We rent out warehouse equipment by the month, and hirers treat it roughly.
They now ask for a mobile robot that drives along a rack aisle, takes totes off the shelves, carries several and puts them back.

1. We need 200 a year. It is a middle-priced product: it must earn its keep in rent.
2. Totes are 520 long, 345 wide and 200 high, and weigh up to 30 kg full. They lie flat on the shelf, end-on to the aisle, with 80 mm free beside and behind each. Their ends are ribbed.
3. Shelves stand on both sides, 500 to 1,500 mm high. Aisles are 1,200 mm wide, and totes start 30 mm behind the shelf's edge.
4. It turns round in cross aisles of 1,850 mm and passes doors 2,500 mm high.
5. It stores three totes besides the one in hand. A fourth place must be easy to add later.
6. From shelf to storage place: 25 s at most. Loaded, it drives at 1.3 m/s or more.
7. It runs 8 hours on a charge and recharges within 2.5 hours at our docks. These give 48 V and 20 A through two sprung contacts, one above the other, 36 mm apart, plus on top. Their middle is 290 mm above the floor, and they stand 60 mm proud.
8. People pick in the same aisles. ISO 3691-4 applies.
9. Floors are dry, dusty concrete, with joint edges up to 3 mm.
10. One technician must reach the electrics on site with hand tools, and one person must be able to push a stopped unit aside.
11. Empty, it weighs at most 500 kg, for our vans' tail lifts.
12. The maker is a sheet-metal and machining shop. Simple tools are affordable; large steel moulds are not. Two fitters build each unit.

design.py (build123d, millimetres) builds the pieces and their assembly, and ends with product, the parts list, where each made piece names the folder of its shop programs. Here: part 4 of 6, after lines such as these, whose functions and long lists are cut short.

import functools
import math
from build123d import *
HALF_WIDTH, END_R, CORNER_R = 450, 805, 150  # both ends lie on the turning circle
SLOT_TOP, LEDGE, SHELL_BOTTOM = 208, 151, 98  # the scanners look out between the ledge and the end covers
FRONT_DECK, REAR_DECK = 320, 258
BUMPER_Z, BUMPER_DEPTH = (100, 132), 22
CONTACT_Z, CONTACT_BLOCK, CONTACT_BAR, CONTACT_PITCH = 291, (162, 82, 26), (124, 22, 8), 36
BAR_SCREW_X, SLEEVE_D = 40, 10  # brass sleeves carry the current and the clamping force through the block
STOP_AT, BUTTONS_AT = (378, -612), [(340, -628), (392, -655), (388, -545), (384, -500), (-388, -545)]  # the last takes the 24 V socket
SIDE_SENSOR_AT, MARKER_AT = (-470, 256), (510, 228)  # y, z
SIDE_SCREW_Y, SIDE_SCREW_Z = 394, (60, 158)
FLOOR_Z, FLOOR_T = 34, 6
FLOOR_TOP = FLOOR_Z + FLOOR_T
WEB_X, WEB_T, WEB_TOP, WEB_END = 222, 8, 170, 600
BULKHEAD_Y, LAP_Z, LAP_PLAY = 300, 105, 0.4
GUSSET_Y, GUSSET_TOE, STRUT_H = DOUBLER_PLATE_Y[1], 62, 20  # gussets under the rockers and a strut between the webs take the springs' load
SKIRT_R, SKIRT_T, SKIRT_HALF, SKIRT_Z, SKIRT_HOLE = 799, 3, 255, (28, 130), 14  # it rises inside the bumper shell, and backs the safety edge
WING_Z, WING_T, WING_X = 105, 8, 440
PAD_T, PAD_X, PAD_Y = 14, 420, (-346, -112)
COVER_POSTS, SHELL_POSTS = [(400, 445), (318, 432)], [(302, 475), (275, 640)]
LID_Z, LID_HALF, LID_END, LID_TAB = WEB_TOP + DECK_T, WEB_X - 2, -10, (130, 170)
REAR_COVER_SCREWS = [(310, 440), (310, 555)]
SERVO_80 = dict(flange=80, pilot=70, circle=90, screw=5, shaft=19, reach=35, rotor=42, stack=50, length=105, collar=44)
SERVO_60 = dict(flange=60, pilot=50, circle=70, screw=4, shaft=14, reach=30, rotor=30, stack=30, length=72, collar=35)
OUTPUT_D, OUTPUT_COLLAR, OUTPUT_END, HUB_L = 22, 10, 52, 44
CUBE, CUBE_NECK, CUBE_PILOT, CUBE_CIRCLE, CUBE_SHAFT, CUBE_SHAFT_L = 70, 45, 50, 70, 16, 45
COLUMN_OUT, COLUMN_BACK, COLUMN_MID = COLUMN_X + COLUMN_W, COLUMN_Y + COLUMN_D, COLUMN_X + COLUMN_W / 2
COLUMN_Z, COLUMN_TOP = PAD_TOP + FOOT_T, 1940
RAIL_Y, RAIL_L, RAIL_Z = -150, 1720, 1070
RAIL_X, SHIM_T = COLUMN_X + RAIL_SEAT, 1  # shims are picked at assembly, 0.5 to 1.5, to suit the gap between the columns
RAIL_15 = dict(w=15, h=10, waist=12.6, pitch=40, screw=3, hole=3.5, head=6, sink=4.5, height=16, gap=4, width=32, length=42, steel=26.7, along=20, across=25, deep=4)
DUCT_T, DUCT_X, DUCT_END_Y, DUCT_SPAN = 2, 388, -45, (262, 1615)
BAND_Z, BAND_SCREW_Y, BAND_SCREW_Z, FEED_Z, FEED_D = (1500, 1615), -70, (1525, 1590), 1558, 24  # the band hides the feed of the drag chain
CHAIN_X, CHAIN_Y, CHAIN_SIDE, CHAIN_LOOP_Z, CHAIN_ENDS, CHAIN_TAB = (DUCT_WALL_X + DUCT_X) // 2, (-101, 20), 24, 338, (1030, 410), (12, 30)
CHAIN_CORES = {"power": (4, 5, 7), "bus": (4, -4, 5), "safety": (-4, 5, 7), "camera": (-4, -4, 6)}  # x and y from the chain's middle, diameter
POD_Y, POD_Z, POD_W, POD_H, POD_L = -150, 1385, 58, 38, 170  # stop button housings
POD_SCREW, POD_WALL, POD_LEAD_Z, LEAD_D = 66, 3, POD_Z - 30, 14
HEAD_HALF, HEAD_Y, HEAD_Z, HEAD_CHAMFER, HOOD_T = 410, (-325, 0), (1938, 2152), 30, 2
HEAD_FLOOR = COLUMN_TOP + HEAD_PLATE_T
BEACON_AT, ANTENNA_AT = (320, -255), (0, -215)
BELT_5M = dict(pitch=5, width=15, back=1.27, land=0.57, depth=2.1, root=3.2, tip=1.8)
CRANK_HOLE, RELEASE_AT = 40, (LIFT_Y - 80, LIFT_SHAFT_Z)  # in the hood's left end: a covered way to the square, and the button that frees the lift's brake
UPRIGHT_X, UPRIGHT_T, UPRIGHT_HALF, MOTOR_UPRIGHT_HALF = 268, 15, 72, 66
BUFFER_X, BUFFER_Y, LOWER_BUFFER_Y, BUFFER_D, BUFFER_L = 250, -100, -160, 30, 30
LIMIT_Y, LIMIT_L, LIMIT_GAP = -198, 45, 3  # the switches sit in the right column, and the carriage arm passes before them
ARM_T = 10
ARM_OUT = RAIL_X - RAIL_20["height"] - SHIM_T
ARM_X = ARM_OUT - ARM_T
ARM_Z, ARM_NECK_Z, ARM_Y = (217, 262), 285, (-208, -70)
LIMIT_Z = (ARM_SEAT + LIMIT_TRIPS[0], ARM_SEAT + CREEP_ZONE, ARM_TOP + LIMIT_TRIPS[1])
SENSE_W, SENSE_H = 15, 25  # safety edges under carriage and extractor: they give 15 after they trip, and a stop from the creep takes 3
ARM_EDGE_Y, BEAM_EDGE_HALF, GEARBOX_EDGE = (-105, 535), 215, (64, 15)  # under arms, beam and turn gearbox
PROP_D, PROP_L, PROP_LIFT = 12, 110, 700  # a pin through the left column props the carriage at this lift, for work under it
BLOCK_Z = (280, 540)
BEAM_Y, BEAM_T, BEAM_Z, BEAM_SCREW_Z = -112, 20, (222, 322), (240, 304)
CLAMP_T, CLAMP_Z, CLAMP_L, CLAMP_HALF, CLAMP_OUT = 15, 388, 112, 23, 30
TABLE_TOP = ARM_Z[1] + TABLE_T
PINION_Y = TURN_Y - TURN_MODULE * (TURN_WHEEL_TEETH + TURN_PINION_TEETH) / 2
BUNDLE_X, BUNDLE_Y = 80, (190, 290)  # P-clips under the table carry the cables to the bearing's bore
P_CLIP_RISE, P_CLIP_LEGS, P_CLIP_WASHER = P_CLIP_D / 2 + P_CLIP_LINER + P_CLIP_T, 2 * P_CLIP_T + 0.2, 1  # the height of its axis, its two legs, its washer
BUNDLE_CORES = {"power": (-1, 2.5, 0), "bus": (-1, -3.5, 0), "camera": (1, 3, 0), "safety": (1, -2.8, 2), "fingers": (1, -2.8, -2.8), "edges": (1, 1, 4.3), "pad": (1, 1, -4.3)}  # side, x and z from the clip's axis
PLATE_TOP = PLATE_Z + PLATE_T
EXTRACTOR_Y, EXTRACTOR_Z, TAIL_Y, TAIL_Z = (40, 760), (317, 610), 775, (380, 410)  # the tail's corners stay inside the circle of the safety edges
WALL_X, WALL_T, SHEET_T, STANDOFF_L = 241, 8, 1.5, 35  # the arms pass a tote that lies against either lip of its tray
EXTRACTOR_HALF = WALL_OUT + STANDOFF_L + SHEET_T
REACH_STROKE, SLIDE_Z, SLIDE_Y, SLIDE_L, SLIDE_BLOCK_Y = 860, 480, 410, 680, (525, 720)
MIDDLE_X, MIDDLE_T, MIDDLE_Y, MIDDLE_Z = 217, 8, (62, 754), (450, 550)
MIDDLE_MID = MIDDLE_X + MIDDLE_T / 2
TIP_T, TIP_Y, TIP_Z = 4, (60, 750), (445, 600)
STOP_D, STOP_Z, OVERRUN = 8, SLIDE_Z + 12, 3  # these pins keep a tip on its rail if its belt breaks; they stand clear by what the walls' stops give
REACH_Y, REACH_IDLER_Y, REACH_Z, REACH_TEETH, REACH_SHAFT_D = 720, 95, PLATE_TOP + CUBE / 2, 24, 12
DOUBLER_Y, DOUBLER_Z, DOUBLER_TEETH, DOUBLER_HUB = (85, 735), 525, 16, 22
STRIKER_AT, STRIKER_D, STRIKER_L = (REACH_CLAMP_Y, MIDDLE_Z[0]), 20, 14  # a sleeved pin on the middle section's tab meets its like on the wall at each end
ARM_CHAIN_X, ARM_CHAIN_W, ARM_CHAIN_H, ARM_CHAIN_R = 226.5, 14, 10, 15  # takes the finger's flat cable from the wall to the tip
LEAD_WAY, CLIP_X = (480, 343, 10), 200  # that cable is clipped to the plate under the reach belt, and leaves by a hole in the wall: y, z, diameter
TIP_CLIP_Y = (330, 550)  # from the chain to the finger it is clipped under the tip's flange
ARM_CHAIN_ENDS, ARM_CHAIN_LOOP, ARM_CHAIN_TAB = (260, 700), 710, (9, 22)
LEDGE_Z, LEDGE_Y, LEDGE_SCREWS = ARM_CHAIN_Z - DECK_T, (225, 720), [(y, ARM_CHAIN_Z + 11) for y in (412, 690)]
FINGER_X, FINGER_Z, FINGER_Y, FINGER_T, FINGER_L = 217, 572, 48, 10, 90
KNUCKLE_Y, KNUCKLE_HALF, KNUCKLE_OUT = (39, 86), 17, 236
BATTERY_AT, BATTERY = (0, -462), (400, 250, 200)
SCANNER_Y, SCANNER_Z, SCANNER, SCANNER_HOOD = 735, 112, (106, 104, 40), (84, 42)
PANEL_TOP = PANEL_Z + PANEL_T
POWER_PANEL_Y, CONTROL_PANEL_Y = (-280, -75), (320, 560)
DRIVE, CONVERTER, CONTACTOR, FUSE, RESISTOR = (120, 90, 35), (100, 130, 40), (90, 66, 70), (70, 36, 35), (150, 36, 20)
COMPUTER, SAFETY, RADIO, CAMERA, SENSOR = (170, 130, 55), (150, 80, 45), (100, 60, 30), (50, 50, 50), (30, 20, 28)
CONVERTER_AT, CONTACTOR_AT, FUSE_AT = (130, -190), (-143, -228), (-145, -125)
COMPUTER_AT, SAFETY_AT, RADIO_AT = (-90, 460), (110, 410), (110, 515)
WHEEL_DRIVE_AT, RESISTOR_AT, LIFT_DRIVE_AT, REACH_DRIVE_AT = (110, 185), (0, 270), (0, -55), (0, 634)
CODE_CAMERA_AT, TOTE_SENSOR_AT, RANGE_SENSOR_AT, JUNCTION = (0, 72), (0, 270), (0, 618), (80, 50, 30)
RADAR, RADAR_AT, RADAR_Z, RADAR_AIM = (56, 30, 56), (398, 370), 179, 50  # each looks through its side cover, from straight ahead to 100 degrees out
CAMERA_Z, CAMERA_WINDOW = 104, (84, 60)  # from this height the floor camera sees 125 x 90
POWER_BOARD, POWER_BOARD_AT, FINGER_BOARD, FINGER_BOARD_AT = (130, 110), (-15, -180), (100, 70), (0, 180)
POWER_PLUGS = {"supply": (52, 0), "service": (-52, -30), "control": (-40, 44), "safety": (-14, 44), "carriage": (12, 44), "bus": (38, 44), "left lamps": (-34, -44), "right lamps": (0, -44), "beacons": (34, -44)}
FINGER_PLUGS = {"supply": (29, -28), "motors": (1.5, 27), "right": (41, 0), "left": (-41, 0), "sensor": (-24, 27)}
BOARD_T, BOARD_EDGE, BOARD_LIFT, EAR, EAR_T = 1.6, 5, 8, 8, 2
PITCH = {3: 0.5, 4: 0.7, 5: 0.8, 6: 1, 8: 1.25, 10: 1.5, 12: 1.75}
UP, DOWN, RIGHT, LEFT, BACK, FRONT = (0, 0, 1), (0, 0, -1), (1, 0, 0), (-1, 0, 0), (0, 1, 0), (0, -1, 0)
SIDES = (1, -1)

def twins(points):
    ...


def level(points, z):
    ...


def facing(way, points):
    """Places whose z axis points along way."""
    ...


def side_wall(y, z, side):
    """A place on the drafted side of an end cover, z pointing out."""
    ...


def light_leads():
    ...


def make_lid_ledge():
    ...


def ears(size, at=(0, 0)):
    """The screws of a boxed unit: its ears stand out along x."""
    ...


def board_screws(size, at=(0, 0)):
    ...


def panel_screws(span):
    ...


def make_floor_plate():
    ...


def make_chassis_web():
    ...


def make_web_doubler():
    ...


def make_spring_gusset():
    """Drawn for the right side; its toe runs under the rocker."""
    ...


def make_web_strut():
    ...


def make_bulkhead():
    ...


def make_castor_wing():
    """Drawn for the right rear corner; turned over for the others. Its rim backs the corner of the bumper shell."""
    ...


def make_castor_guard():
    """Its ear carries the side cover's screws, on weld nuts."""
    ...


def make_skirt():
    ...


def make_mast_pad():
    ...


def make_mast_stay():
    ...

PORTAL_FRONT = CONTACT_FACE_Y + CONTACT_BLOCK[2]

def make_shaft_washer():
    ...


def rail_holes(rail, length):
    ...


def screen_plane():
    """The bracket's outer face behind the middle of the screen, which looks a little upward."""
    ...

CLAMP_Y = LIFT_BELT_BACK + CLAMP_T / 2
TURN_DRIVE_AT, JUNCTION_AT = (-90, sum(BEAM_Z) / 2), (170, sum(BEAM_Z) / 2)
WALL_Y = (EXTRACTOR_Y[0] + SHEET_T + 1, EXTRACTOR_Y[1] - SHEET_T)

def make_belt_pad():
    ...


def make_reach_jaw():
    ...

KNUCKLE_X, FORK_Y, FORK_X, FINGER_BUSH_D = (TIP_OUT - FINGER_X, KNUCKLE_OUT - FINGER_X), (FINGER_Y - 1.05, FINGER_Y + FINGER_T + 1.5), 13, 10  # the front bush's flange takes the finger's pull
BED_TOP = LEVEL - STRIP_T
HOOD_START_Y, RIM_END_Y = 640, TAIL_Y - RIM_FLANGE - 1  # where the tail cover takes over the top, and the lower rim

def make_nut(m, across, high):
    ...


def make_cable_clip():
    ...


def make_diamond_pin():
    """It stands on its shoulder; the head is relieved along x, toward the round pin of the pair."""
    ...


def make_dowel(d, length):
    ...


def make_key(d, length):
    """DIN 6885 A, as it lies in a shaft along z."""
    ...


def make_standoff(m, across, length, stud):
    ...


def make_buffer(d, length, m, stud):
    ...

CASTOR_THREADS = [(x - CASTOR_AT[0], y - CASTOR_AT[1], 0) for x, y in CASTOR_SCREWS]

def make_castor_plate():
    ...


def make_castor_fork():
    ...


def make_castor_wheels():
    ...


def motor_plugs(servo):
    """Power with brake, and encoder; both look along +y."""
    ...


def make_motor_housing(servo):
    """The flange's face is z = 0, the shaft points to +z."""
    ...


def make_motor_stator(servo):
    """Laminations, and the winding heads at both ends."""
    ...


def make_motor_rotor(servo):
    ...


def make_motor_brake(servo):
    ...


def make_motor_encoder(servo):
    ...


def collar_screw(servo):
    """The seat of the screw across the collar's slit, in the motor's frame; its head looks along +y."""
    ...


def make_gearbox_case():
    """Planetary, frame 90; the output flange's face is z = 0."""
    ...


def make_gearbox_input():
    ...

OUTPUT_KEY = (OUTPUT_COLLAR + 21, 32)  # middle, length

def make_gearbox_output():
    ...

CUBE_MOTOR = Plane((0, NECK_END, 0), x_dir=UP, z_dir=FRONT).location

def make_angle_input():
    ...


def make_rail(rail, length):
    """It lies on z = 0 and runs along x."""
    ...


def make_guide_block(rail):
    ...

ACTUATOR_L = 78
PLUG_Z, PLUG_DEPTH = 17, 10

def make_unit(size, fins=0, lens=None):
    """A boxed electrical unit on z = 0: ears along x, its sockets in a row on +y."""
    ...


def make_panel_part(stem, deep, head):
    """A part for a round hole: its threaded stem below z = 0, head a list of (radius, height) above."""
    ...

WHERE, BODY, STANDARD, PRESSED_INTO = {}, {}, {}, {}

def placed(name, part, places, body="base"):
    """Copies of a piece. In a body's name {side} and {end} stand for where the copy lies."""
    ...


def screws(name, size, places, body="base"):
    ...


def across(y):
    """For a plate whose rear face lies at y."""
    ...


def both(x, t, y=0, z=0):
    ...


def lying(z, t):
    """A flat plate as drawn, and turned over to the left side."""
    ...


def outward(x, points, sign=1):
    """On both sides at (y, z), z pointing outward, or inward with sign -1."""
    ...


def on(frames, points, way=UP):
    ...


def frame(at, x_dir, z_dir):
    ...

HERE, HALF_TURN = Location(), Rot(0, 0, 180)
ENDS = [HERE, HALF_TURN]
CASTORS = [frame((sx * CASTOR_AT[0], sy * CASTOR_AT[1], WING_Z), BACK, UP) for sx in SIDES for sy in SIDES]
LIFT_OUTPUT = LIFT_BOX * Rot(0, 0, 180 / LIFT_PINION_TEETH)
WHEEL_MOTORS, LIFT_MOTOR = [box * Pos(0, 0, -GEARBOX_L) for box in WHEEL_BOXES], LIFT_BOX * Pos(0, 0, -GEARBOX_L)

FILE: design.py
ANCHORS = [frame((s * COLUMN_MID, CLAMP_Y + s * CLAMP_T / 2, CLAMP_Z), (s, 0, 0), (0, -s, 0)) for s in SIDES]
TURN_BOX = frame((0, PINION_Y, TABLE_TOP - CUBE / 2), LEFT, UP)
TURN_OUTPUT = frame((0, PINION_Y, TABLE_TOP - CUBE / 2), FRONT, UP)
REACH_BOX = frame((0, REACH_Y, REACH_Z), BACK, RIGHT)
TURN_MOTOR, REACH_MOTOR = TURN_BOX * CUBE_MOTOR, REACH_BOX * CUBE_MOTOR
REACH_PULLEYS = [frame((s * MIDDLE_MID, REACH_Y, REACH_Z), BACK, (s, 0, 0)) for s in SIDES]
REACH_IDLERS = [frame((s * MIDDLE_MID, REACH_IDLER_Y, REACH_Z), BACK, (s, 0, 0)) for s in SIDES]
DOUBLERS = [frame((s * MIDDLE_MID, y, DOUBLER_Z), BACK, UP) for s in SIDES for y in DOUBLER_Y]
ACTUATORS = [frame((s * FINGER_X, KNUCKLE_Y[1], FINGER_Z), RIGHT, FRONT) for s in SIDES]
PODS = [frame((s * COLUMN_OUT, POD_Y, POD_Z), (0, s, 0), (s, 0, 0)) for s in SIDES]
SCANNERS = [end * Pos(0, -SCANNER_Y, SCANNER_Z) for end in ENDS]
CONTACTS = frame((0, PORTAL_FRONT, CONTACT_Z), RIGHT, FRONT)
BAR_Z = CONTACT_BLOCK[2] - 2 - CONTACT_BAR[2]
SIDE_SENSORS = [side_wall(*SIDE_SENSOR_AT, s) for s in SIDES]
MARKERS = [side_wall(*MARKER_AT, s) for s in SIDES]
HOOD_PARTS = facing(UP, level(twins([BEACON_AT]) + [ANTENNA_AT], HEAD_Z[1]))
RELEASE = facing(LEFT, [(-HEAD_HALF, *RELEASE_AT)])
CROSSWISE, SIDE_EDGE_Y, SIDE_EDGE_X = Rot(0, 0, 90), (EXTRACTOR_Y[0] + 6, RIM_END_Y), EXTRACTOR_HALF - SENSE_W / 2
NOSE_EDGE_Y, TAIL_EDGE_Y, NOSE_EDGE_HALF, TAIL_EDGE_HALF = WALL_Y[0] + SENSE_W / 2, TAIL_Y - SENSE_W / 2, WALL_X - 1, EXTRACTOR_HALF - 2.5
BELT_GRIP = BELT_5M["back"] + BELT_5M["land"]  # between pad and jaw
LIFT_HUB, REACH_HUB = (55, 14, 8), (27, 8, 5)
UNITS = {  # boxed electrics: size, places, body
    "Wheel drive": (DRIVE, [Pos(*p, FLOOR_TOP) * HALF_TURN for p in twins([WHEEL_DRIVE_AT])], "base"),
    "Braking resistor": (RESISTOR, [Pos(*RESISTOR_AT, FLOOR_TOP) * HALF_TURN], "base"),
    "Floor camera": (CAMERA, [Pos(0, 0, CAMERA_Z)], "base"),
    "Converter": (CONVERTER, [Pos(*CONVERTER_AT, PANEL_TOP)], "base"),
    "Contactor": (CONTACTOR, [Pos(*CONTACTOR_AT, PANEL_TOP)], "base"),
    "Main fuse": (FUSE, [Pos(*FUSE_AT, PANEL_TOP)], "base"),
    "Computer": (COMPUTER, [Pos(*COMPUTER_AT, PANEL_TOP) * HALF_TURN], "base"),
    "Safety controller": (SAFETY, [Pos(*SAFETY_AT, PANEL_TOP) * HALF_TURN], "base"),
    "Radio": (RADIO, [Pos(*RADIO_AT, PANEL_TOP) * HALF_TURN], "base"),
    "Safety radar": (RADAR, [Pos(s * RADAR_AT[0], RADAR_AT[1], RADAR_Z) * Rot(0, 0, s * RADAR_AIM) for s in SIDES], "base"),
    "Lift drive": (DRIVE, [Pos(*LIFT_DRIVE_AT, HEAD_FLOOR) * HALF_TURN], "base"),
    "Turn drive": (DRIVE, [frame((TURN_DRIVE_AT[0], BEAM_Y + BEAM_T / 2, TURN_DRIVE_AT[1]), LEFT, BACK)], "carriage"),
    "Junction box": (JUNCTION, [frame((JUNCTION_AT[0], BEAM_Y + BEAM_T / 2, JUNCTION_AT[1]), LEFT, BACK)], "carriage"),
    "Reach drive": (DRIVE, [Pos(*REACH_DRIVE_AT, PLATE_TOP) * HALF_TURN], "extractor"),
    "Code camera": (CAMERA, [Pos(*CODE_CAMERA_AT, PLATE_TOP)], "extractor"),
    "Tote sensor": (SENSOR, [Pos(*TOTE_SENSOR_AT, PLATE_TOP)], "extractor"),
    "Range sensor": (SENSOR, [Pos(*RANGE_SENSOR_AT, BED_TOP)], "extractor"),
}


def unit(name, **look):
    size, places, body = UNITS[name]
    return placed(name, make_unit(size, **look), places, body)


def unit_screws(*names):
    return [p for name in names for p in on(UNITS[name][1], level(ears(UNITS[name][0]), EAR_T))]


def diamonds(pairs, z):
    """The second pin of each pair, its x axis toward the first."""
    return [Plane((*b, z), x_dir=Vector(a) - Vector(b), z_dir=UP).location for a, b in zip(pairs[::2], pairs[1::2])]


def behind(places, t):
    """Nuts behind a panel t thick."""
    return [p * Pos(0, 0, -t) * Rot(180, 0, 0) for p in places]


def rail_screws(rail, length, frames):
    return on(frames, [(x, 0, rail["h"] - rail["sink"]) for x in rail_holes(rail, length)])


def rails(x, y, z, way):
    """Rails and their blocks on faces that look inward."""
    return [frame((s * x, y, z), way, (-s, 0, 0)) for s in SIDES]


# ================================================================ Words of the product
def made(material, finish, *names):
    return {name: {"folder": name.lower().replace(" ", "_"), "material": material, "finish": finish} for name in names}


def bought(what, material, finish, grams, *threads, **more):
    return {"bought": what, "material": material, "finish": finish, "grams": grams, **({"threads": [t for group in threads for t in group]} if threads else {}), **more}


def numbers(vector):
    return [round(v, 3) for v in vector]


def female(m, way, points, depth, pitch=None):
    """Tapped holes in a face that looks along way."""
    return [{"male": False, "d": m, "pitch": pitch or PITCH[m], "from": numbers(p), "to": numbers(Vector(p) - Vector(way) * depth)} for p in points]


def male(m, start, end, pitch=None):
    return [{"male": True, "d": m, "pitch": pitch or PITCH[m], "from": [0, 0, start], "to": [0, 0, end]}]


def servo(name, what, grams):
    parts = (("", "aluminium", "black paint"), (" stator", "electrical steel and copper", "copper"), (" rotor", "steel and magnets", "bright steel"),
             (" brake", "steel", "black paint"), (" encoder", "PBT", "black plastic"))
    return {name + part: bought(what, material, finish, g) for (part, material, finish), g in zip(parts, grams)}


def collar_thread(size, motor):
    x, _, z = collar_screw(size)
    return female(size["screw"], Plane(motor).y_dir, [spot(motor, (x, -0.75, z))], 2.6 * size["screw"])


def gearbox(name, what, grams, threads, input_thread, output_threads=()):
    return {name: bought(what, "steel and aluminium", "aluminium", grams[0], *threads), name + " input": bought(what, "hardened steel", "bright steel", grams[1], input_thread),
            name + " output": bought(what, "hardened steel", "bright steel", grams[2], *output_threads)}


def standoff(m, length, stud, grams):
    return bought(f"male-female hexagon standoff M{m} x {length:g} + {stud}", "steel", "zinc steel", grams, male(m, 0, -stud), female(m, UP, [(0, 0, length)], min(length - 1, 12)))


def panel_fitting(name, nut, what, finish, grams, m, pitch, high, material="PC"):
    """A part for a round hole, and the nut that it is sold with."""
    return {name: bought(what, material, finish, grams, male(m, -0.5, -13, pitch)), **({nut: panel_nut(m, pitch, high)} if nut else {})}


def panel_nut(m, pitch, high):
    return bought(f"panel nut M{m} x {pitch}", "brass", "nickel", round(m * m * high / 280, 1), female(m, UP, [(0, 0, high)], high, pitch))


def copies(name, where=lambda p: True):
    """The copies of a piece whose place passes the test."""
    return [f"{name}-{k}" for k, place in enumerate(WHERE[name], 1) if where(place.position)]


def of_body(*bodies):
    return lambda name: [c for c in copies(name) if any(c in BODY[body] for body in bodies)]


def place_of(copy):
    name, number = copy.rsplit("-", 1)
    return WHERE[name][int(number) - 1]


def touching(name, others, how):
    """A join from each copy of a piece to the nearest of the others."""
    return [[c, min(others, key=lambda o: (place_of(o).position - place_of(c).position).length), how] for c in copies(name)]


def hinge(name, on_body, at, axis, moves=None, **more):
    return {"name": name, "type": "hinge", "on": on_body, "moves": moves or name, "at": numbers(at), "axis": list(axis), **more}


def slide(name, on_body, moves, at, axis, span, **more):
    return {"name": name, "type": "slide", "on": on_body, "moves": moves, "at": numbers(at), "axis": list(axis), "range": list(span), **more}


def put(what, way, travel):
    return [{"put": what, "from": numbers(way), "travel": travel}] if what else []


def lead(what, *path):
    return [{"put": what, "path": [list(move) for move in path]}]


def start(*what):
    return [{"put": list(what)}]


def thread_in(what):
    return [{"put": [c], "in_place": "threaded"} for c in what]


def axial(what, travel=None, sign=1):
    """Each copy comes along its own z axis; a screw needs its length."""
    ways = {}
    for c in what:
        ways.setdefault(tuple(numbers(Plane(place_of(c)).z_dir * sign)), []).append(c)
    name = what[0].rsplit("-", 1)[0]
    return [step for way, group in ways.items() for step in put(group, way, travel or int(STANDARD[name].split("x")[1]) + 2)]


def one_by_one(what, travel):
    return [step for c in what for step in axial([c], travel)]


def nuts_into(sheet):
    """Presses a sheet's clinch nuts in."""
    return axial([nut for nut, host in PRESSED_INTO.items() if host == sheet], 5)


def with_nuts(sheet, *then):
    return group(sheet.lower(), start(sheet) + nuts_into(sheet), *then)


def group(name, steps, *then):
    """Built aside, then brought in from a way and over a travel."""
    return [{"group": name, "steps": steps}] + (put(["@" + name], *then) if then else [])


MOTOR_PARTS, GEARBOX_PARTS = ("", " stator", " rotor", " brake", " encoder"), ("", " input", " output")


def whole(name, parts, k=1):
    return [f"{name}{part}-{k}" for part in parts]


def hand(s):
    """A side's name, its copy number and its test of place."""
    return ("right" if s > 0 else "left"), (1 if s > 0 else 2), lambda p: p.X * s > 0


def drive_module(s):
    (side, k, here), out, inward = hand(s), (s, 0, 0), (-s, 0, 0)
    own = of_body(f"{side} rocker", f"{side} wheel")
    cheeks = sorted(copies("Rocker cheek", here), key=lambda c: abs(place_of(c).position.X))
    wheel = start(f"Wheel hub-{k}") + put([f"Tyre-{k}"], out, 60)
    return group(f"{side} drive module", start(f"Rocker-{k}") + axial(own("Pivot bush"), 20) + put(whole("Wheel gearbox", GEARBOX_PARTS, k), inward, 80) + axial(own("Gearbox screw"))
                 + put(whole("Wheel motor", MOTOR_PARTS, k), inward, 50) + axial(own("Motor screw"), 110) + axial([f"Collar screw-{k}"], 60) + put(cheeks[:1], inward, 30) + put(cheeks[1:], out, 30)
                 + put([f"Pivot pin-{k}"], out, 75) + put([f"Shaft washer-{k}"], inward, 10) + axial([f"Pivot screw-{k}"])
                 + put([f"Bump stop-{k}"], UP, 100) + put([f"Rocker spring-{k}"], UP, 100) + put([f"Spring cap-{k}"], UP, 20) + axial(copies("Cap screw", here)) + put([f"Guide screw-{k}"], UP, 120)
                 + put(own("Output key"), (0, 0, -s), 30) + group(f"{side} wheel", wheel, out, 60) + put(own("Shaft washer"), out, 30) + axial(own("Shaft screw")),
                 out, 420) + axial(copies("Cheek screw", here))


def belt_idler(s):
    side, k, here = hand(s)
    steps = start(f"Idler yoke-{k}") + put([f"Lift idler hub-{k}", f"Lift idler pulley-{k}"], BACK, 90) + axial([f"Idler bolt-{k}"]) + axial([f"Idler nut-{k}"], 20)
    nuts, way = copies("Jack nut", here), ((0, 120, 0), (0, 0, 150))
    steps += put(nuts[4:5], BACK, 25) + put(nuts[5:], FRONT, 25)
    return lead(nuts[:2], *way) + group(f"{side} idler", steps) + lead([f"@{side} idler"], *way) + lead(nuts[2:4], *way) + axial(copies("Jack screw", here))


def column_steps(s):
    side, k, here = hand(s)
    guide = with_nuts("Chain guide-1", BACK, 20) + axial(copies("Guide fixing screw")) + axial(["Guide grommet-1"], 10)
    switches = put(copies("Limit switch"), LEFT, LIMIT_L) + put(copies("Switch nut")[:2], LEFT, LIMIT_L)
    steps = (start(f"{side.title()} column-1") + put([f"Mast foot-{k}"], DOWN, 20) + axial(copies("Column screw", here))
             + put([f"Lift rail-{k}"], (-s, 0, 0), 20) + axial(copies("Lift rail screw", here)) + axial(copies("Grommet", here) + copies("Feed grommet", here), 10) + (guide + switches if s > 0 else []))
    return group(f"{side} column", steps, UP, 100) + axial(copies("Foot bolt", here))


def carriage_steps():
    own = of_body("carriage", "turn pinion")
    motor = (start("Gearbox mount-1") + put(whole("Turn gearbox", GEARBOX_PARTS), DOWN, 60) + axial(copies("Turn gearbox screw"))
             + put(whole("Turn motor", MOTOR_PARTS), FRONT, 40) + axial(copies("Turn motor screw"), 150) + axial(["Small collar screw-1"], 50)
             + put(["Turn key-1"], FRONT, 10) + put(["Turn pinion-1"], UP, 50) + axial(own("Gear set screw"), 20))
    return (start("Carriage beam-1") + [step for s in SIDES for step in put([f"Carriage arm-{hand(s)[1]}"], (s, 0, 0), 20)] + axial(copies("Beam screw")) + put(copies("Arm edge") + ["Beam edge-1"], DOWN, 20)
            + [step for s in SIDES for name in ("Block shim", "Lift block", "Belt anchor") for step in put(copies(name, hand(s)[2]), (s, 0, 0), 20)]
            + axial(copies("Lift block screw")) + axial(copies("Anchor washer"), 10) + axial(copies("Anchor screw"))
            + put(["Carriage table-1"], UP, 20) + axial(copies("Table screw")) + axial(copies("Turn stop"), 20) + put(["Turn drive-1", "Junction box-1"], BACK, 20) + axial(copies("Turn drive screw"))
            + put(["Mount dowel-1"] + own("Diamond pin"), UP, 20) + group("turn gearmotor", motor, UP, 100) + axial(copies("Mount screw"))
            + put(["Slewing bearing outer ring-1", "Slewing bearing inner ring-1"], UP, 80) + axial(copies("Outer ring screw")) + put(["Turn gear-1"], UP, 40)
            + put(["Gear guard-1"], UP, 60) + axial(copies("Guard screw")) + put(["Gearbox edge-1"], DOWN, 20)
            + put(copies("Bundle clip") + copies("Bundle clip liner"), DOWN, 20) + axial(copies("Bundle clip washer"), 20) + axial(copies("Bundle clip screw")))


def head_steps():
    high, own = lambda p: p.Z > COLUMN_TOP - 100, of_body("lift shaft", "lift pinion")
    shaft = start("Lift shaft-1") + put(["Lift key-2"], BACK, 15) + put(["Lift gear-1"], LEFT, 210) + axial(own("Gear set screw"), 20)
    for s in SIDES:
        _, k, here = hand(s)
        support = (start(f"Bearing upright-{k}") + put([f"Flange bearing-{k}", f"Flange bearing ring-{k}"], (-s, 0, 0), 20)
                   + put(copies("Bearing washer", here), (-s, 0, 0), 10) + axial(copies("Bearing bolt", here)))
        shaft += (group(f"bearing support {k}", support, (s, 0, 0), 140) + axial([f"Bearing set screw-{k}"], 60)
                  + put(copies("Lift key", lambda p: p.X * s > UPRIGHT_X), BACK, 15) + put([f"Lift pulley-{k}"], (s, 0, 0), 90) + axial([f"Lift pulley set screw-{k}"], 20))
    motor = (start("Motor upright-1") + put(whole("Lift gearbox", GEARBOX_PARTS), RIGHT, 60) + axial(copies("Gearbox screw", high))
             + put(whole("Lift motor", MOTOR_PARTS), RIGHT, 50) + axial(copies("Motor screw", high), 110) + axial(["Collar screw-3"], 60) + put(own("Output key"), Plane(LIFT_OUTPUT).x_dir, 15))
    return (put(["Head plate-1"], UP, 30) + axial(copies("Head screw")) + axial(copies("Buffer"), 20)
            + put(copies("Upright dowel") + copies("Diamond pin", high), UP, 20) + put(["Lift drive-1"], UP, 20) + axial(copies("Lift drive screw"))
            + group("lift shaft", shaft, UP, 60) + group("lift gearmotor", motor, UP, 200) + one_by_one(copies("Upright screw"), 120)
            + put(["Upper limit switch-1"], LEFT, LIMIT_L) + put(["Switch nut-3"], LEFT, LIMIT_L)
            + put(["Lift pinion-1"], LEFT, 50) + put(own("Shaft washer"), LEFT, 10) + axial(own("Shaft screw")) + thread_in(copies("Lift belt"))
            + [step for s in SIDES for step in lead([f"Lift jaw-{hand(s)[1]}"], (0, -4, 0), (0, 0, 120))] + axial(copies("Lift jaw screw")))


def arm_steps(s):
    (side, k, here), inward = hand(s), (-s, 0, 0)
    mine = lambda name, *bodies: [c for c in of_body(*bodies)(name) if here(place_of(c).position)]
    middle = (start(f"Middle section-{k}") + axial([f"Striker-{k}"], 10) + put([f"Belt shoe-{k}"], DOWN, 20) + axial(copies("Shoe screw", here)) + put([f"Middle rail-{k}"], inward, 20) + axial(copies("Middle rail screw", here))
              + [step for n in (2 * k - 1, 2 * k) for step in put([f"Doubler hub-{n}", f"Doubler pulley-{n}"], UP, 40)] + axial(copies("Doubler screw", here)) + thread_in([f"Doubler belt-{k}"]))
    tip = (start(f"Finger knuckle-{k}") + one_by_one(copies("Finger bush", here), 8) + put([f"Finger-{k}"], DOWN, 40) + put([f"Finger actuator-{k}", f"Finger actuator shaft-{k}"], BACK, 50)
           + axial(copies("Actuator screw", here)) + axial([f"Finger set screw-{k}"], 20) + with_nuts(f"{side.title()} tip section-1", inward, 45) + axial(copies("Knuckle screw", here))
           + put(copies("Tip cable clip", here), DOWN, 10))
    bolts = lambda body: axial(mine("Arm chain screw", body)) + axial(mine("Arm chain nut", body), 6)
    ledge = start(f"{side.title()} chain ledge-1") + put([f"Arm chain-{k}"], UP, 25) + bolts("extractor")
    return group(f"{side} arm", start(f"Arm wall-{k}") + put([f"Shaft bearing-{k}", f"Shaft bearing ring-{k}"], inward, 15) + put([f"Wall rail-{k}"], inward, 20) + axial(copies("Wall rail screw", here))
                 + put([f"Reach idler hub-{k}", f"Reach idler pulley-{k}"], inward, 20) + axial([f"Reach idler screw-{k}"])
                 + axial([f"Reach idler washer-{k}"], 15) + axial([f"Reach idler nut-{k}"], 15) + put(copies("Middle block", here), BACK, 300) + axial(copies("Wall stop", here), 10)
                 + put(mine("Belt pad", "extractor"), inward, 20) + group(f"{side} middle section", middle, inward, 50) + axial(copies("Middle block screw", here), 14)
                 + lead(mine("Reach jaw", "extractor"), (-2.15 * s, 0, 0), (0, 0, 100)) + axial(copies("Wall jaw screw", here))
                 + put(copies("Tip block", here), BACK, 300) + axial(copies("Middle stop", here), 10) + lead(mine("Reach jaw", "tips"), (2.15 * s, 0, 0), (0, 0, 100)) + put(mine("Belt pad", "tips"), inward, 20)
                 + group(f"{side} ledge", ledge, inward, 60) + axial(copies("Ledge screw", here))
                 + group(f"{side} tip section", tip, inward, 50) + axial(copies("Tip block screw", here), 10) + axial(copies("Tip jaw screw", here)) + bolts("tips"), (s, 0, 0), 60) + axial(copies("Wall screw", here))


def extractor_steps():
    own = of_body("extractor")
    steps = (start("Extractor plate-1") + axial(copies("Wall dowel") + copies("Wall pin"), 20) + put(["Nose edge-1"], DOWN, 20)
             + axial(own("Buffer post"), 20) + axial(own("Buffer post screw")) + put(["Reach drive-1", "Code camera-1", "Tote sensor-1"], UP, 20) + axial(copies("Extractor unit screw"))
             + put(copies("Cable clip"), UP, 10) + axial(own("Board standoff"), 10) + put(["Finger board-1"], UP, 20) + axial(own("Board screw"))
             + put(whole("Reach gearbox", GEARBOX_PARTS), UP, 20) + axial(copies("Reach gearbox screw")) + put(whole("Reach motor", MOTOR_PARTS), UP, 40) + axial(copies("Reach motor screw"), 150) + axial(["Small collar screw-2"], 50)
             + group("reach shaft", start("Reach shaft-1") + put(["Reach key-2"], BACK, 10), RIGHT, 305) + put(["Reach key-1", "Reach key-3"], BACK, 10)
             + axial(copies("Reach pulley"), 55) + axial(copies("Reach pulley set screw"), 15) + arm_steps(1) + arm_steps(-1) + thread_in(copies("Reach belt"))
             + [step for s in SIDES for step in lead([of_body("middles")("Reach jaw")[hand(s)[1] - 1]], (0, 0, -3), (-60 * s, 0, 0))] + axial(copies("Shoe jaw screw")))
    edged = lambda cover, edge, *then: group(cover.lower(), start(cover) + put([edge], DOWN, 20), *then)
    bed = start("Bed-1") + put(copies("Wear strip"), UP, 10) + axial(copies("Strip screw")) + put(["Range sensor-1"], UP, 10) + axial(copies("Range sensor screw")) + axial(copies("Strip nut"), 12)
    return (group("extractor", steps, UP, 100) + axial(copies("Inner ring screw")) + group("bed", bed, UP, 290) + axial(copies("Bed screw")) + put(["Pusher-1"], UP, 160)
            + put(copies("Pusher shim"), UP, 120) + axial(copies("Pusher screw")) + axial(copies("Cover standoff"), 12)
            + edged("Right arm cover-1", "Side edge-1", RIGHT, 70) + edged("Left arm cover-1", "Side edge-2", LEFT, 70) + axial(copies("Arm cover screw"))
            + edged("Tail cover-1", "Tail edge-1", BACK, 180) + axial(copies("Tail screw")))


def fitted(name, nut, where=lambda p: True, deep=50):
    """Panel parts go in from outside, their nuts on from behind."""
    return axial(copies(name, where), deep) + axial(copies(nut, where), deep)


def base_steps():
    low = lambda p: p.Z < SLOT_TOP
    steps = (start("Floor plate-1") + put(copies("Chassis web"), UP, 20) + put(copies("Bulkhead"), UP, 140) + put(copies("Castor wing"), UP, 80)
             + [step for s in SIDES for name in ("Castor guard", "Weld nut", "Web doubler") for step in put(copies(name, hand(s)[2]), (s, 0, 0), 20)] + put(copies("Spring gusset"), UP, 140)
             + put(["Web strut-1"] + copies("Lid ledge"), UP, 30) + put(["Skirt-1"], FRONT, 20) + put(["Skirt-2"], BACK, 20) + put(copies("Mast stay"), UP, 140) + put(copies("Mast pad"), UP, 20)
             + [step for k in range(1, 5) for step in put(whole("Castor", (" plate", " fork", " wheels"), k), DOWN, 70)] + axial(copies("Castor screw"))
             + belt_idler(1) + belt_idler(-1) + put(copies("Wheel drive") + ["Braking resistor-1", "Camera stand-1"], UP, 140) + axial(copies("Camera stand screw")) + put(["Floor camera-1"], UP, 80)
             + axial(copies("Panel standoff"), 10) + put(["Power panel-1", "Control panel-1"], UP, 130) + axial(copies("Panel screw"))
             + put([f"{name}-1" for name in ("Converter", "Contactor", "Main fuse", "Computer", "Safety controller", "Radio")], UP, 130) + axial(copies("Unit screw"))
             + axial(copies("Board standoff", low), 10) + put(["Power board-1"], UP, 120) + axial(copies("Board screw", low)) + drive_module(1) + drive_module(-1)
             + put(["Battery tray-1"], UP, 140) + put(["Battery-1"], UP, 140)
             + [step for k in (1, 2) for step in group(f"strap {k}", start(f"Battery strap-{k}") + put([f"Strap pad-{k}"], DOWN, 210), UP, 220)] + axial(copies("Strap screw")))
    for k, end in enumerate((lambda p: p.Y < 0, lambda p: p.Y > 0), 1):
        scanner = start(f"Scanner stand-{k}") + put([f"Safety scanner-{k}", f"Scanner window-{k}"], UP, 20) + axial(copies("Scanner screw", end))
        steps += group(f"scanner {k}", scanner, UP, 140) + axial(copies("Stand screw", end))
    portal = start("Battery portal-1") + nuts_into("Battery portal-1") + put(["Stop bracket-1"], RIGHT, 10) + axial(copies("Stop bracket screw")) + put(copies("Cover rest"), UP, 10)
    portal += put(["Contact block-1"], FRONT, 20) + axial(copies("Contact block screw")) + put(copies("Contact bar"), FRONT, 20)
    portal += axial(copies("Terminal sleeve"), 25) + axial(copies("Terminal washer"), 10) + axial(copies("Terminal screw"))
    lid = start("Service lid-1") + put(["Lid handle-1"], UP, 10) + axial(copies("Handle screw")) + put(copies("Pin clip"), UP, 10) + put(["Prop pin-1"], LEFT, PROP_L)
    steps += put(copies("Radar stand"), BACK, 20) + axial(copies("Radar stand screw")) + put(copies("Safety radar"), UP, 20) + axial(copies("Radar screw"))
    return (steps + group("portal", portal, UP, 150) + axial(copies("Portal screw")) + axial(copies("Lower buffer"), 15) + put(copies("Foot dowel") + copies("Diamond pin", low), UP, 20)
            + column_steps(1) + column_steps(-1) + group("hump", start("Hump cover-1") + put(["Hump back-1"], BACK, 20)) + lead(["@hump"], (0, 0, 260), (0, -200, 0)) + axial(copies("Hump screw"))
            + with_nuts("Centre deck-1", UP, 240) + axial(copies("Deck screw")) + group("lid", lid) + lead(["@lid"], (0, 15, 0), (0, 0, 240)) + axial(copies("Lid screw")))


def mast_fittings():
    steps = (put(["Drag chain-1"] + copies("Cable clamp"), BACK, 90) + with_nuts("Chain arm-1", BACK, 130) + axial(copies("Chain arm screw")) + axial(copies("Chain screw"))
             + lead(["Guide band-1"], (0, -10, 0), (110, 0, 0)) + axial(copies("Band screw")) + axial(copies("Band bolt")) + axial(copies("Band nut"), 10))
    for s in SIDES:
        side, k, here = hand(s)
        pod = start(f"Stop pod-{k}") + put([f"Mast stop button-{k}", f"Mast stop head-{k}"], (s, 0, 0), 40) + put([f"Mast stop nut-{k}"], (-s, 0, 0), 40)
        steps += group(f"{side} stop pod", pod, (s, 0, 0), 40) + axial(copies("Pod screw", here))
    screen = start("Screen bracket-1") + axial(["Touchscreen-1"], 20) + axial(copies("Screen screw"))
    steps += group("screen", screen, LEFT, 30) + axial(copies("Bracket screw"))
    for k, member in enumerate(copies("Cross member")):
        ends = put([f"Member end-{2 * k + 1}"], RIGHT, 10) + put([f"Member end-{2 * k + 2}"], LEFT, 10)
        steps += group(member.lower(), start(member) + ends + nuts_into(member), FRONT, 60)
    steps += put(copies("Member shim"), FRONT, 60) + axial(copies("Member screw"), 60)
    for k in (1, 2):
        steps += group(f"tray {k}", start(f"Tray-{k}") + put([f"Right tray rib-{k}", f"Left tray rib-{k}"], DOWN, 20)) + lead([f"@tray {k}"], (0, 0, 15), (0, -150, 0))
    return steps + axial(copies("Rib screw"))


def cover_steps():
    steps = one_by_one(copies("Shell standoff"), 12)
    fix = lambda name: [step for screw, washer, _ in touching(name, copies("Cover washer"), "") for step in axial([washer], 14) + axial([screw])]
    for k, way in enumerate((FRONT, BACK), 1):
        steps += group(f"bumper {k}", start(f"Bumper shell-{k}") + put([f"Safety edge-{k}"], way, 300), way, 420)
    lights = lambda end: [step for c in copies("Light strip", end) for step in put([c], Plane(place_of(c)).x_dir, 20)]
    front = (start("Front cover-1") + lights(lambda p: p.Y < 0) + fitted("Side sensor", "Sensor nut", deep=20) + axial(["Power switch-1", "Brake switch-1", "Service socket-1"], 35) + fitted("Push button", "Button nut", deep=35)
             + put(["Deck stop button-1", "Deck stop head-1"], UP, 50) + put(["Deck stop nut-1"], DOWN, 50))
    rear = start("Rear cover-1") + lights(lambda p: p.Y > 0) + fitted("Marker lamp", "Marker nut", deep=30)
    hood = start("Hood wrap-1") + nuts_into("Hood wrap-1") + put(["Hood face-1"], FRONT, 20) + put(["Hood face-2"], BACK, 20) + put(copies("Beacon") + ["Antenna-1"], UP, 25) + put(copies("Hood nut"), DOWN, 25)
    hood += fitted("Release button", "Release nut", deep=35) + put(["Crank cover-1"], LEFT, 10) + axial(copies("Crank cover screw"))
    tray = start("Deck tray-1") + put(copies("Tray spacer") + ["Deck tray rib-1"], DOWN, 20)
    return (steps + fix("Shell screw") + put(copies("Cover post"), UP, 50) + axial(copies("Post screw")) + group("front cover", front, FRONT, 420) + fix("Front cover screw")
            + group("rear cover", rear, BACK, 420) + fix("Rear cover screw") + put(["Right side cover-1"], RIGHT, 110) + put(["Left side cover-1"], LEFT, 110) + fix("Side cover screw")
            + group("deck tray", tray, UP, 40) + axial(copies("Tray screw"), 90) + group("hood", hood, UP, 230) + axial(copies("Hood screw")) + put(["Tote-1"], UP, 40))


# ---- Cables
def spot(place, point):
    return tuple((place * Pos(*point)).position)


def outlet(place, point, way, out):
    """Where a cable leaves a part, and its first corner."""
    return [spot(place, Vector(point) + Vector(way) * reach) for reach in (0, out)]


def socket(name, x, out=20, k=0):
    (_, width, _), places, _ = UNITS[name]
    return outlet(places[k], (x, width / 2 + PLUG_DEPTH, PLUG_Z), BACK, out)


def motor_socket(place, size, which, out):
    return outlet(place, motor_plugs(size)[which], BACK, out)


def stem(copy, deep, out=16, aside=0):
    """The back of a panel part."""
    return outlet(place_of(copy), (aside, 0, -deep), DOWN, out)


def power_plug(name, height):
    return outlet(place_of("Power board-1"), (*POWER_PLUGS[name], BOARD_T), UP, height - PANEL_TOP - BOARD_LIFT - BOARD_T)


def finger_plug(name, height):
    return outlet(place_of("Finger board-1"), (*FINGER_PLUGS[name], BOARD_T), UP, height - PLATE_TOP - BOARD_LIFT - BOARD_T)


def bends(d, marks):
    """Points along straight runs between (body, corner), bent at a little over three diameters."""
    marks = marks[:1] + [mark for before, mark in zip(marks, marks[1:]) if (mark[1] - before[1]).length > 0.01]
    ways, through = [(b - a).normalized() for (_, a), (_, b) in zip(marks, marks[1:])], []
    for (body, at), before, after in zip(marks, ways[:1] + ways, ways + ways[-1:]):
        leg = 3.2 * d * math.tan(math.radians(before.get_angle(after)) / 2)
        for point, way in ([(at - before * leg, before), (at + after * leg, after)] if leg > 0.5 else [(at, after)]):
            through.append([body, numbers(point), numbers(way)])
    return through


def cable(d, first, route, last, body="base", colour="black", side=1):
    """A cable between two outlets. Each word of its route is a corner, by the coordinates that change ("x40,y0"; side mirrors x),
    or the body that it lies on from there; at "~" it hangs free in a loop."""
    runs, at = [[(body, Vector(p)) for p in first]], dict(zip("xyz", first[-1]))
    for word in route.split():
        if word == "~":
            runs.append([])
        elif word[0] in "xyz":
            at.update({part[0]: float(part[1:]) * (side if part[0] == "x" else 1) for part in word.split(",")})
            runs[-1].append((body, Vector(*at.values())))
        else:
            body = word.replace("_", " ")
    runs[-1] += [(body, Vector(p)) for p in last[::-1]]
    return {"d": d, "finish": f"{colour} rubber", "through": [point for marks in runs for point in bends(d, marks)]}

def harness():
    battery, front, rear = place_of("Battery-1"), SCANNERS[0], SCANNERS[1]
    pole = lambda x: outlet(battery, (x, BATTERY[1] / 2 + 8, 46), BACK, 72)
    port = lambda x: outlet(battery, (x, -BATTERY[1] / 2 - 8, BATTERY[2] - 22), FRONT, 50)
    scanner = lambda place: outlet(place, (0, SCANNER[1] / 2 + 8, 17), BACK, 20)
    edge = lambda end: outlet(end, (0, -END_R + 0.7, sum(BUMPER_Z) / 2), BACK, 8)
    arm_edge = lambda s: outlet(HERE, (s * (ARM_X + (ARM_T - SENSE_W) / 2), ARM_EDGE_Y[0] + 12, ARM_Z[0] - 8), (-s, 0, 0), 12)
    side_edge = lambda s, y, out: outlet(HERE, (s * (SIDE_EDGE_X - SENSE_W / 2), y, EXTRACTOR_Z[0] - 6), (-s, 0, 0), out)
    tail_edge = lambda x: outlet(HERE, (x, TAIL_EDGE_Y - SENSE_W / 2, EXTRACTOR_Z[0] - 6), FRONT, 20)
    nose_edge = lambda x, out: outlet(HERE, (x, NOSE_EDGE_Y + SENSE_W / 2, EXTRACTOR_Z[0] - 6), BACK, out)
    switch = lambda copy: stem(copy, -LIMIT_L, -16)
    safety, computer, contactor, junction = (functools.partial(socket, name) for name in ("Safety controller", "Computer", "Contactor", "Junction box"))
    feed = FEED_Z + 4
    chain = {name: f"x{CHAIN_X + x} y{CHAIN_Y[0] + y + 4} y{CHAIN_Y[0] + y},z1450 z{CHAIN_ENDS[0]} ~ carriage y{CHAIN_Y[1] - y},z{CHAIN_ENDS[1]}" for name, (x, y, _) in CHAIN_CORES.items()}
    into = {name: f"z{ARM_Z[1] - P_CLIP_RISE + z} x{s * BUNDLE_X + x},y{BUNDLE_Y[0] - 30}" for name, (s, x, z) in BUNDLE_CORES.items()}
    clipped = {name: f"{way} y{BUNDLE_Y[1] + 20}" for name, way in into.items()}
    cables = [
        # 48 V
        cable(8, pole(-80), "z142 x-165,y-70", socket("Main fuse", -20, 27), colour="red"),
        cable(8, socket("Main fuse", 0, 27), "z128 x-175,y-158", contactor(-32, 27), colour="red"),
        cable(8, pole(-45), "z152 x-111,y-158", contactor(32, 27)),
        cable(7, stem("Terminal screw-1", -6, -69), "", port(BAR_SCREW_X), colour="red"),
        cable(7, stem("Terminal screw-4", -6, -69), "", port(-BAR_SCREW_X)),
        cable(4, socket("Main fuse", 20, 25), "z106 x100,y-90", socket("Converter", -30, 25), colour="red"),
        cable(4, contactor(25, 20), "z100 x-80,y-96 x108,y-84", socket("Converter", -22, 31)),
        cable(10, contactor(16, 33), "z140 x-40,y-70 y50 x-72,y97", socket("Wheel drive", -38, 33, 1)),
        cable(10, socket("Wheel drive", -12, 46, 1), "", socket("Wheel drive", 12, 46)),
        cable(5, socket("Wheel drive", 40), "z92 x0,y222", socket("Braking resistor", 0)),
        cable(10, contactor(4, 33), "z136 x60,y-240 x311 z1985 x-35 y-195,z1969", socket("Lift drive", 35, 33)),
        cable(7, contactor(-7, 24), f"z146 x60,y-244.5,z112 x324 z{feed} {chain['power']} z490 x281,y-50 z372 x-80,y-85", socket("Turn drive", -10, 45)),
        # 24 V and data in the base
        cable(6, socket("Converter", -10, 25), "z126 x37,y-180", power_plug("supply", 100)),
        cable(6, stem("Service socket-1", 32, 26), "x-356,y-490 x-340,y-365 z136 y-246,z134 x-100", power_plug("service", 134)),
        cable(5, power_plug("control", 115), "x-30,y-70 y130 x-32,y365", computer(-58)),
        cable(5, power_plug("safety", 115), "x30,y-70 y130 x35,y315 x72,y340", safety(38)),
        cable(4, power_plug("bus", 122), "x-44,y-70,z136 y130 x42,y290 y315 x68,y340", safety(42)),
        cable(5, computer(-50), "z104 x80,y340", safety(30)),
        cable(5, computer(-42), "z112 x80,y458", socket("Radio", 30, 17)),
        cable(4, computer(-34), "z108 y250 x0,y130,z121", socket("Floor camera", 0)[:1]),
        cable(5, safety(-40), "z112 y110", socket("Wheel drive", -40)),
        cable(5, socket("Wheel drive", -32), "z108 x-142", socket("Wheel drive", 32, 20, 1)),
        cable(5, socket("Wheel drive", -4), "z100 x-113", socket("Wheel drive", 3, 20, 1)),
        cable(5, socket("Wheel drive", 42, 20, 1), "z115 x-37,y70 y-70 x23,y-136", power_plug("bus", 90)),
        cable(4, safety(22), "z122 y280 x30,y130 y-70 x-158,y-161,z150", contactor(-15, 24)),
        cable(5, scanner(rear), "x40,y400 x96,y340", safety(14)),
        cable(5, scanner(front), "x209 y-323 x160 y-280 x30,y-70 y130 x60,y290 x104,y340", safety(6)),
        cable(3, edge(HALF_TURN), "y780,z102 y640 x20,y600,z120 y400 x110,y340", safety(0)),
        cable(3, edge(HERE), "y-780,z102 y-640 x209 y-323 x170 y-280 x30,y-70,z136 y130 x66,y290 x115,y340", safety(-5)),
        cable(4, switch("Limit switch-1"), "x320,y-232 z115 x100 x37,y-70 y130 x72,y290 x120,y340", safety(-10)),
        cable(4, switch("Limit switch-2"), "x327,y-233 z122 x104 x37,y-70 y130 x72,y290 x130,y340", safety(-20)),
        cable(4, stem("Deck stop button-1", 47), "x345,y-560,z246 x350,y-375 z136 y-268 x100 x37,y-70,z129 y130 x78,y290 x125,y340", safety(-15)),
        cable(4, stem("Push button-2", 32, 26, 4), "x356,y-490 x340,y-375 z136 y-263 x100 x-30,y-70,z122 y130 x-64,y290 y365", computer(-26)),
        cable(4, stem("Push button-1", 32, 26, 4), "", stem("Push button-2", 32, 26, -4)),
        cable(4, stem("Brake switch-1", 32, 26), "x352,y-460 x330,y-375 z136 y-258 x100 x44,y-70,z122 y70 x64,y110", socket("Wheel drive", 46)),
        cable(4, stem("Power switch-1", 32, 26), "", port(65)),
        cable(4, stem("Brake switch-1", 32, 34, 4), "x358,y-460 x335,y-375 z143 y-253 x100,z136 x44,y-70,z143 y130 x54,y290,z116 x64,y340", safety(46)),
        cable(5, pole(60), "z130 x-44,y-70 y330 x-24,y365", computer(-66)),
        # safe speed and direction of the wheels
        cable(5, socket("Wheel drive", -46), "z126 y290 x166,y340", safety(-56)),
        cable(5, socket("Wheel drive", 11, 20, 1), "z126 x-60,y250 y320 x52,y340", safety(58)),
        # up the mast
        cable(5, safety(-25), "z136 x66,y290 x37,y130 y-70 x90,y-250,z104 x304 z1970 x-20 y-195,z1969", socket("Lift drive", 20)),
        cable(5, safety(-50), "z130 x72 y290 x44,y130 y-70 x96,y-244,z104 x304 z1963 x4 y-195,z1969", socket("Lift drive", -4)),
        cable(4, stem("Brake switch-1", 32, 34, -4), "x346,y-460 x325,y-375 z143 y-240 z2125 y-225 x-345", stem("Release button-1", 32, 33, 4)),
        cable(4, stem("Release button-1", 32, 22, -4), "z2132 x-27 y-175 z1969", socket("Lift drive", 27)),
        cable(5, socket("Wheel drive", 33, 26), "z115 x44,y70 y-70 x96,y-251 x190 x250,z96 x311 z1976 x-8 y-195,z1969", socket("Lift drive", 8)),
        cable(5, power_plug("carriage", 104), f"x70,y-244.5 x331 z{feed - 7} {chain['bus']} z500 x273,y-50 z382 x-90,y-85", socket("Turn drive", 0, 55)),
        cable(7, safety(-44, 24), f"z134 x74,y330 y280 x43,y130 y-70 x110,y-251.5,z120 x317 z{feed} {chain['safety']} z482 x281,y-40 z364 x240,y-48 x194,y-85", junction(-24, 57)),
        cable(6, computer(56), f"z122 y290 x-120,y220 x-37,y130 y-70 x80,y-251 x190 x260,z88 x323.5 z{feed - 7} {chain['camera']} z508 x272,y-40 z352 x200,y-48 {clipped['camera']} x14,y388 "
              "extractor z392 x70,y300 y170 x12,y127", socket("Code camera", 12)),
        cable(4, socket("Radio", 0, 17), "z150 y340,z134 x84,y290 x37,y130,z143 y-70 x100,y-258,z128 x311 z2105 x0,y-215", stem("Antenna-1", 14)),
        cable(4, power_plug("beacons", 118), "x100,y-257 x318", stem("Beacon-1", 20, 16, -2)),
        cable(4, stem("Beacon-1", 20, 20, 4), "", stem("Beacon-2", 20, 20)),
        cable(4, switch("Upper limit switch-1"), "y-233 z1969 x-45", socket("Lift drive", 45)),
        cable(11, socket("Lift drive", -20, 36), "", motor_socket(LIFT_MOTOR, SERVO_80, 0, 36)),
        cable(5, socket("Lift drive", -42, 55), "", motor_socket(LIFT_MOTOR, SERVO_80, 1, 24)),
        cable(4, computer(40), "z129 y280 x-30,y130 y-70 x-190,y-228,z134 x-436 z237 y-145 x-318 z1100 x-325,y-150,z1150 x-380 y-60,z1149", [tuple(screen_plane().origin)]),
        # carriage and extractor
        cable(8, socket("Turn drive", -34, 28), "x99 z242 y101", motor_socket(TURN_MOTOR, SERVO_60, 0, 30), "carriage"),
        cable(5, socket("Turn drive", -44, 18), "x80 z242 y35", motor_socket(TURN_MOTOR, SERVO_60, 1, 20), "carriage"),
        cable(4, junction(26), "z364 x-68", socket("Turn drive", -22), "carriage"),
        cable(3, arm_edge(1), "z327", junction(-31), "carriage"),
        cable(3, arm_edge(-1), "z390 x139,y-85", junction(31), "carriage"),
        cable(3, outlet(HERE, (110, BEAM_Y + SENSE_W / 2, BEAM_Z[0] - 8), BACK, 20), "z340 x178,y-85", junction(-8), "carriage"),
        cable(3, junction(-16, 38), f"y-55,z345 {into['pad']} y{PINION_Y}", outlet(HERE, (GEARBOX_EDGE[0] / 2, PINION_Y, TABLE_TOP - CUBE - 4), RIGHT, 20), "carriage"),
        cable(3, junction(19), f"y-50 {clipped['edges']} x-8,y390 extractor z378 x100,y270 y125 z311", nose_edge(100, 30), "carriage"),
        cable(3, nose_edge(-225, 20), "", side_edge(-1, NOSE_EDGE_Y + 27.5, 25), "extractor"),
        cable(7, socket("Turn drive", 25, 28), f"x-190 y-50,{clipped['power']} x-8,y400 extractor z372 x-20,y535,z353", socket("Reach drive", 20, 24), "carriage"),
        cable(5, socket("Turn drive", 38, 18), f"x-205 y-50,{clipped['bus']} x0,y408 extractor z382 x-8,y550,z353", socket("Reach drive", 8, 20), "carriage"),
        cable(5, junction(12), f"y-50 {clipped['safety']} x8,y400 extractor z372 x2,y550,z353", socket("Reach drive", -2, 20), "carriage"),
        cable(4, junction(2), f"y-50 {clipped['fingers']} x0,y392 extractor z384 x40,y300 x1.5,y240", finger_plug("motors", 384), "carriage"),
        cable(8, socket("Reach drive", -40, 26), "x105 y652 z508 x0", motor_socket(REACH_MOTOR, SERVO_60, 0, 26)[:1], "extractor"),
        cable(5, socket("Reach drive", 40, 22), "x-105 y652 z574 x0", motor_socket(REACH_MOTOR, SERVO_60, 1, 26)[:1], "extractor"),
        cable(5, socket("Reach drive", -12, 30), "x85,y480,z384 y200", finger_plug("supply", 384), "extractor"),
        cable(5, socket("Reach drive", -24, 30), "x95,y480,z393 y170 x0,y127", socket("Code camera", 0), "extractor"),
        cable(4, socket("Tote sensor", 0, 15), "x-50 y260,z376", finger_plug("sensor", 376), "extractor"),
        cable(4, socket("Range sensor", 0, 14), "z388 x-31,y559", socket("Reach drive", 31), "extractor"),
    ]
    for s in SIDES:
        side, k, _ = hand(s)
        lights, pod, (way_y, way_z, _) = light_leads()[k - 1], PODS[k - 1], LEAD_WAY
        cables += [
            # a wheel motor's cables loop back toward the rocker's pivot, so that they only flex as it swings
            cable(11, socket("Wheel drive", -20 * s, 36, k - 1), f"x208,z90 y215 x130 {side}_rocker", motor_socket(WHEEL_MOTORS[k - 1], SERVO_80, 0, 21), side=s),
            cable(5, socket("Wheel drive", 25 * s, 18, k - 1), f"x100,z90 y195 x50,z112 {side}_rocker", motor_socket(WHEEL_MOTORS[k - 1], SERVO_80, 1, 18), side=s),
            cable(4, outlet(lights, (0, 0, 0), DOWN, 30), "x422,y-560 y-375 z142 x295 y-270,z132 x100", power_plug(f"{side} lamps", 132), side=s),
            cable(4, outlet(HALF_TURN * light_leads()[2 - k], (0, 0, 0), DOWN, 30), "x405,y560", stem(f"Marker lamp-{k}", 24, 20, 2), side=s),
            cable(4, stem(f"Marker lamp-{k}", 24, 20, -2), "y470 x345 y398 z132 x50 y250 x30,y130,z143 y-70 y-150,z158", power_plug(f"{side} lamps", 158), side=s),
            cable(4, stem(f"Side sensor-{k}", 14, 18), f"y-385 z148 x305 y-262,z128 x110 x{-33 * s - 3},y-70,z{132 - 3 * s} y130 x{-70 * s},y290 x{-100 * s + 5},y365", computer(10 - 5 * s), side=s),
            cable(4, safety(-33 - 3 * s), f"z{125 + 4 * s} y280 x44,y130 y-70 x100,y-222,z128 x436 z228 y{POD_Y} x325 z{POD_LEAD_Z} x366", [spot(pod, (0, -7, 14))], side=s),
            cable(4, socket("Safety radar", 0, 30, k - 1), f"x330,y388 z122 x{60 * s - 2} y340", safety(52 - s), side=s),
            cable(3, side_edge(s, TAIL_EDGE_Y - 27.5, 15), "", tail_edge(s * (SIDE_EDGE_X - 22.5)), "extractor"),
            cable(1.5, finger_plug(side, 374), f"x110,y300,z368 y{way_y} x183 z{way_z - 2} x266 y205,z568 x{ARM_CHAIN_X} y251 y262,z561 y272 ~ middles y700 y716 y725,z570 z582 y716,z591 y708 ~ tips y704 y698 y690,z585 y660 x{FINGER_X},y{TIP_CLIP_Y[1] + 20},z591 y{TIP_CLIP_Y[0] - 20} y240,z572",
                  stem(f"Finger actuator-{k}", ACTUATOR_L, 30), "extractor", side=s),
        ]
    return cables


if __name__ == "__main__":
    housing_80, stator_80, rotor_80, brake_80, encoder_80 = (make(SERVO_80) for make in (make_motor_housing, make_motor_stator, make_motor_rotor, make_motor_brake, make_motor_encoder))
    housing_60, stator_60, rotor_60, brake_60, encoder_60 = (make(SERVO_60) for make in (make_motor_housing, make_motor_stator, make_motor_rotor, make_motor_brake, make_motor_encoder))
    gearbox_case, gearbox_input, gearbox_output, angle_input = make_gearbox_case(), make_gearbox_input(), make_gearbox_output(), make_angle_input()
    washer, diamond_pin, buffer, belt_pad, reach_jaw = make_shaft_washer(), make_diamond_pin(), make_buffer(BUFFER_D, BUFFER_L, 8, 13), make_belt_pad(), make_reach_jaw()
    output_key, slide_rail, slide_block, slide_stop = make_key(OUTPUT_D, OUTPUT_KEY[1]), make_rail(RAIL_15, SLIDE_L), make_guide_block(RAIL_15), make_buffer(STOP_D, 10, 5, 7)
    striker, cable_clip = make_buffer(STRIKER_D, STRIKER_L, 8, WALL_T), make_cable_clip()
    bundle_clips = [frame((s * BUNDLE_X, y, ARM_Z[1]), (s, 0, 0), DOWN) for s in SIDES for y in BUNDLE_Y]
    board_standoff, button = make_standoff(3, 5.5, BOARD_LIFT, 5), make_panel_part(19, 32, [(11, 0), (11, 2), (8, 3), (8, 5), (0, 5)])
    lift_rails, wall_rails, middle_rails = rails(RAIL_X, RAIL_Y, RAIL_Z, UP), rails(WALL_X, SLIDE_Y, SLIDE_Z, BACK), rails(MIDDLE_X, SLIDE_Y, SLIDE_Z, BACK)
    power_posts, finger_posts = board_screws(POWER_BOARD, POWER_BOARD_AT), board_screws(FINGER_BOARD, FINGER_BOARD_AT)
    panel_posts = panel_screws(POWER_PANEL_Y) + panel_screws(CONTROL_PANEL_Y)
    shell_posts = [(x, s * y) for s in SIDES for x, y in twins(SHELL_POSTS)]
    cover_posts = [(x, -y) for x, y in twins(COVER_POSTS)]
    deck_parts = facing(UP, level([STOP_AT] + BUTTONS_AT, FRONT_DECK))
    pod_tops = [pod * Pos(0, 0, POD_H) for pod in PODS]
    band_bolts = facing(RIGHT, [(DUCT_X + DUCT_T, BAND_SCREW_Y, z) for z in BAND_SCREW_Z])
    screen = screen_plane().location
    hub_end = OUTPUT_COLLAR + HUB_L
    switch, switches = make_dowel(12, LIMIT_L), facing(RIGHT, [(ARM_OUT + LIMIT_GAP, LIMIT_Y, z) for z in LIMIT_Z])
    side_screws = [(s * SIDE_SCREW_Y, z) for s in SIDES for z in SIDE_SCREW_Z]
    lift_blocks = [p for z in BLOCK_Z for p in rails(RAIL_X, RAIL_Y, z, UP)]
    shell_seats, front_seats = facing(UP, level(shell_posts, LEDGE)), facing(UP, level(cover_posts, FRONT_DECK))
    rear_seats, side_seats = facing(UP, level(twins(REAR_COVER_SCREWS), REAR_DECK)), outward(HALF_WIDTH, side_screws)
    chain_bolts = [facing(way, twins([(ARM_CHAIN_X, end - y, z) for y in ARM_CHAIN_TAB])) for way, end, z in zip((DOWN, UP), ARM_CHAIN_ENDS, (LEDGE_Z, TIP_Z[1]))]
    finger_faces = [p for s in SIDES for way, y in zip((BACK, FRONT), FORK_Y) for p in facing(way, [(s * FINGER_X, y, FINGER_Z)])]
    assembly = Compound(children=[
        # chassis
        *placed("Floor plate", make_floor_plate(), [Pos(0, 0, FLOOR_Z)]),  # Floor plate
        *placed("Chassis web", make_chassis_web(), both(WEB_X, WEB_T)),  # Chassis web
        *placed("Web doubler", make_web_doubler(), both(WEB_X + WEB_T, WEB_T)),  # Web doubler
        *placed("Spring gusset", make_spring_gusset(), [across(GUSSET_Y + WEB_T), HALF_TURN * across(-GUSSET_Y)]),  # Spring gusset
        *placed("Web strut", make_web_strut(), [across(GUSSET_Y + WEB_T)]),  # Web strut
        *placed("Lid ledge", make_lid_ledge(), lying(LID_Z - WEB_T, WEB_T)),  # Lid ledge
        *placed("Bulkhead", make_bulkhead(), [across(s * BULKHEAD_Y + WEB_T / 2) for s in (-1, 1)]),  # Bulkhead
        *placed("Castor wing", make_castor_wing(), [end * p for end in ENDS for p in lying(WING_Z, WING_T)]),  # Castor wing
        *placed("Castor guard", make_castor_guard(), [end * p for end in ENDS for p in both(WING_X, SKIRT_T)]),  # Castor guard
        *placed("Weld nut", make_nut(5, 10, 4), outward(WING_X + SKIRT_T, side_screws)),  # Weld nut
        *placed("Skirt", make_skirt(), ENDS),  # Skirt
        *placed("Mast stay", make_mast_stay(), both(PAD_X - WEB_T, WEB_T)),  # Mast stay
        *placed("Mast pad", make_mast_pad(), lying(WEB_TOP, PAD_T)),  # Mast pad
        *placed("Castor plate", make_castor_plate(), CASTORS),  # Castor plate
        *placed("Castor fork", make_castor_fork(), CASTORS, "{end} {side} swivel"),  # Castor fork
        *placed("Castor wheels", make_castor_wheels(), CASTORS, "{end} {side} castor"),  # Castor wheels
        *screws("Castor screw", "ISO4762 M8x16", on(CASTORS, [(x, y, WING_T) for x, y, _ in CASTOR_THREADS])),  # Castor screw
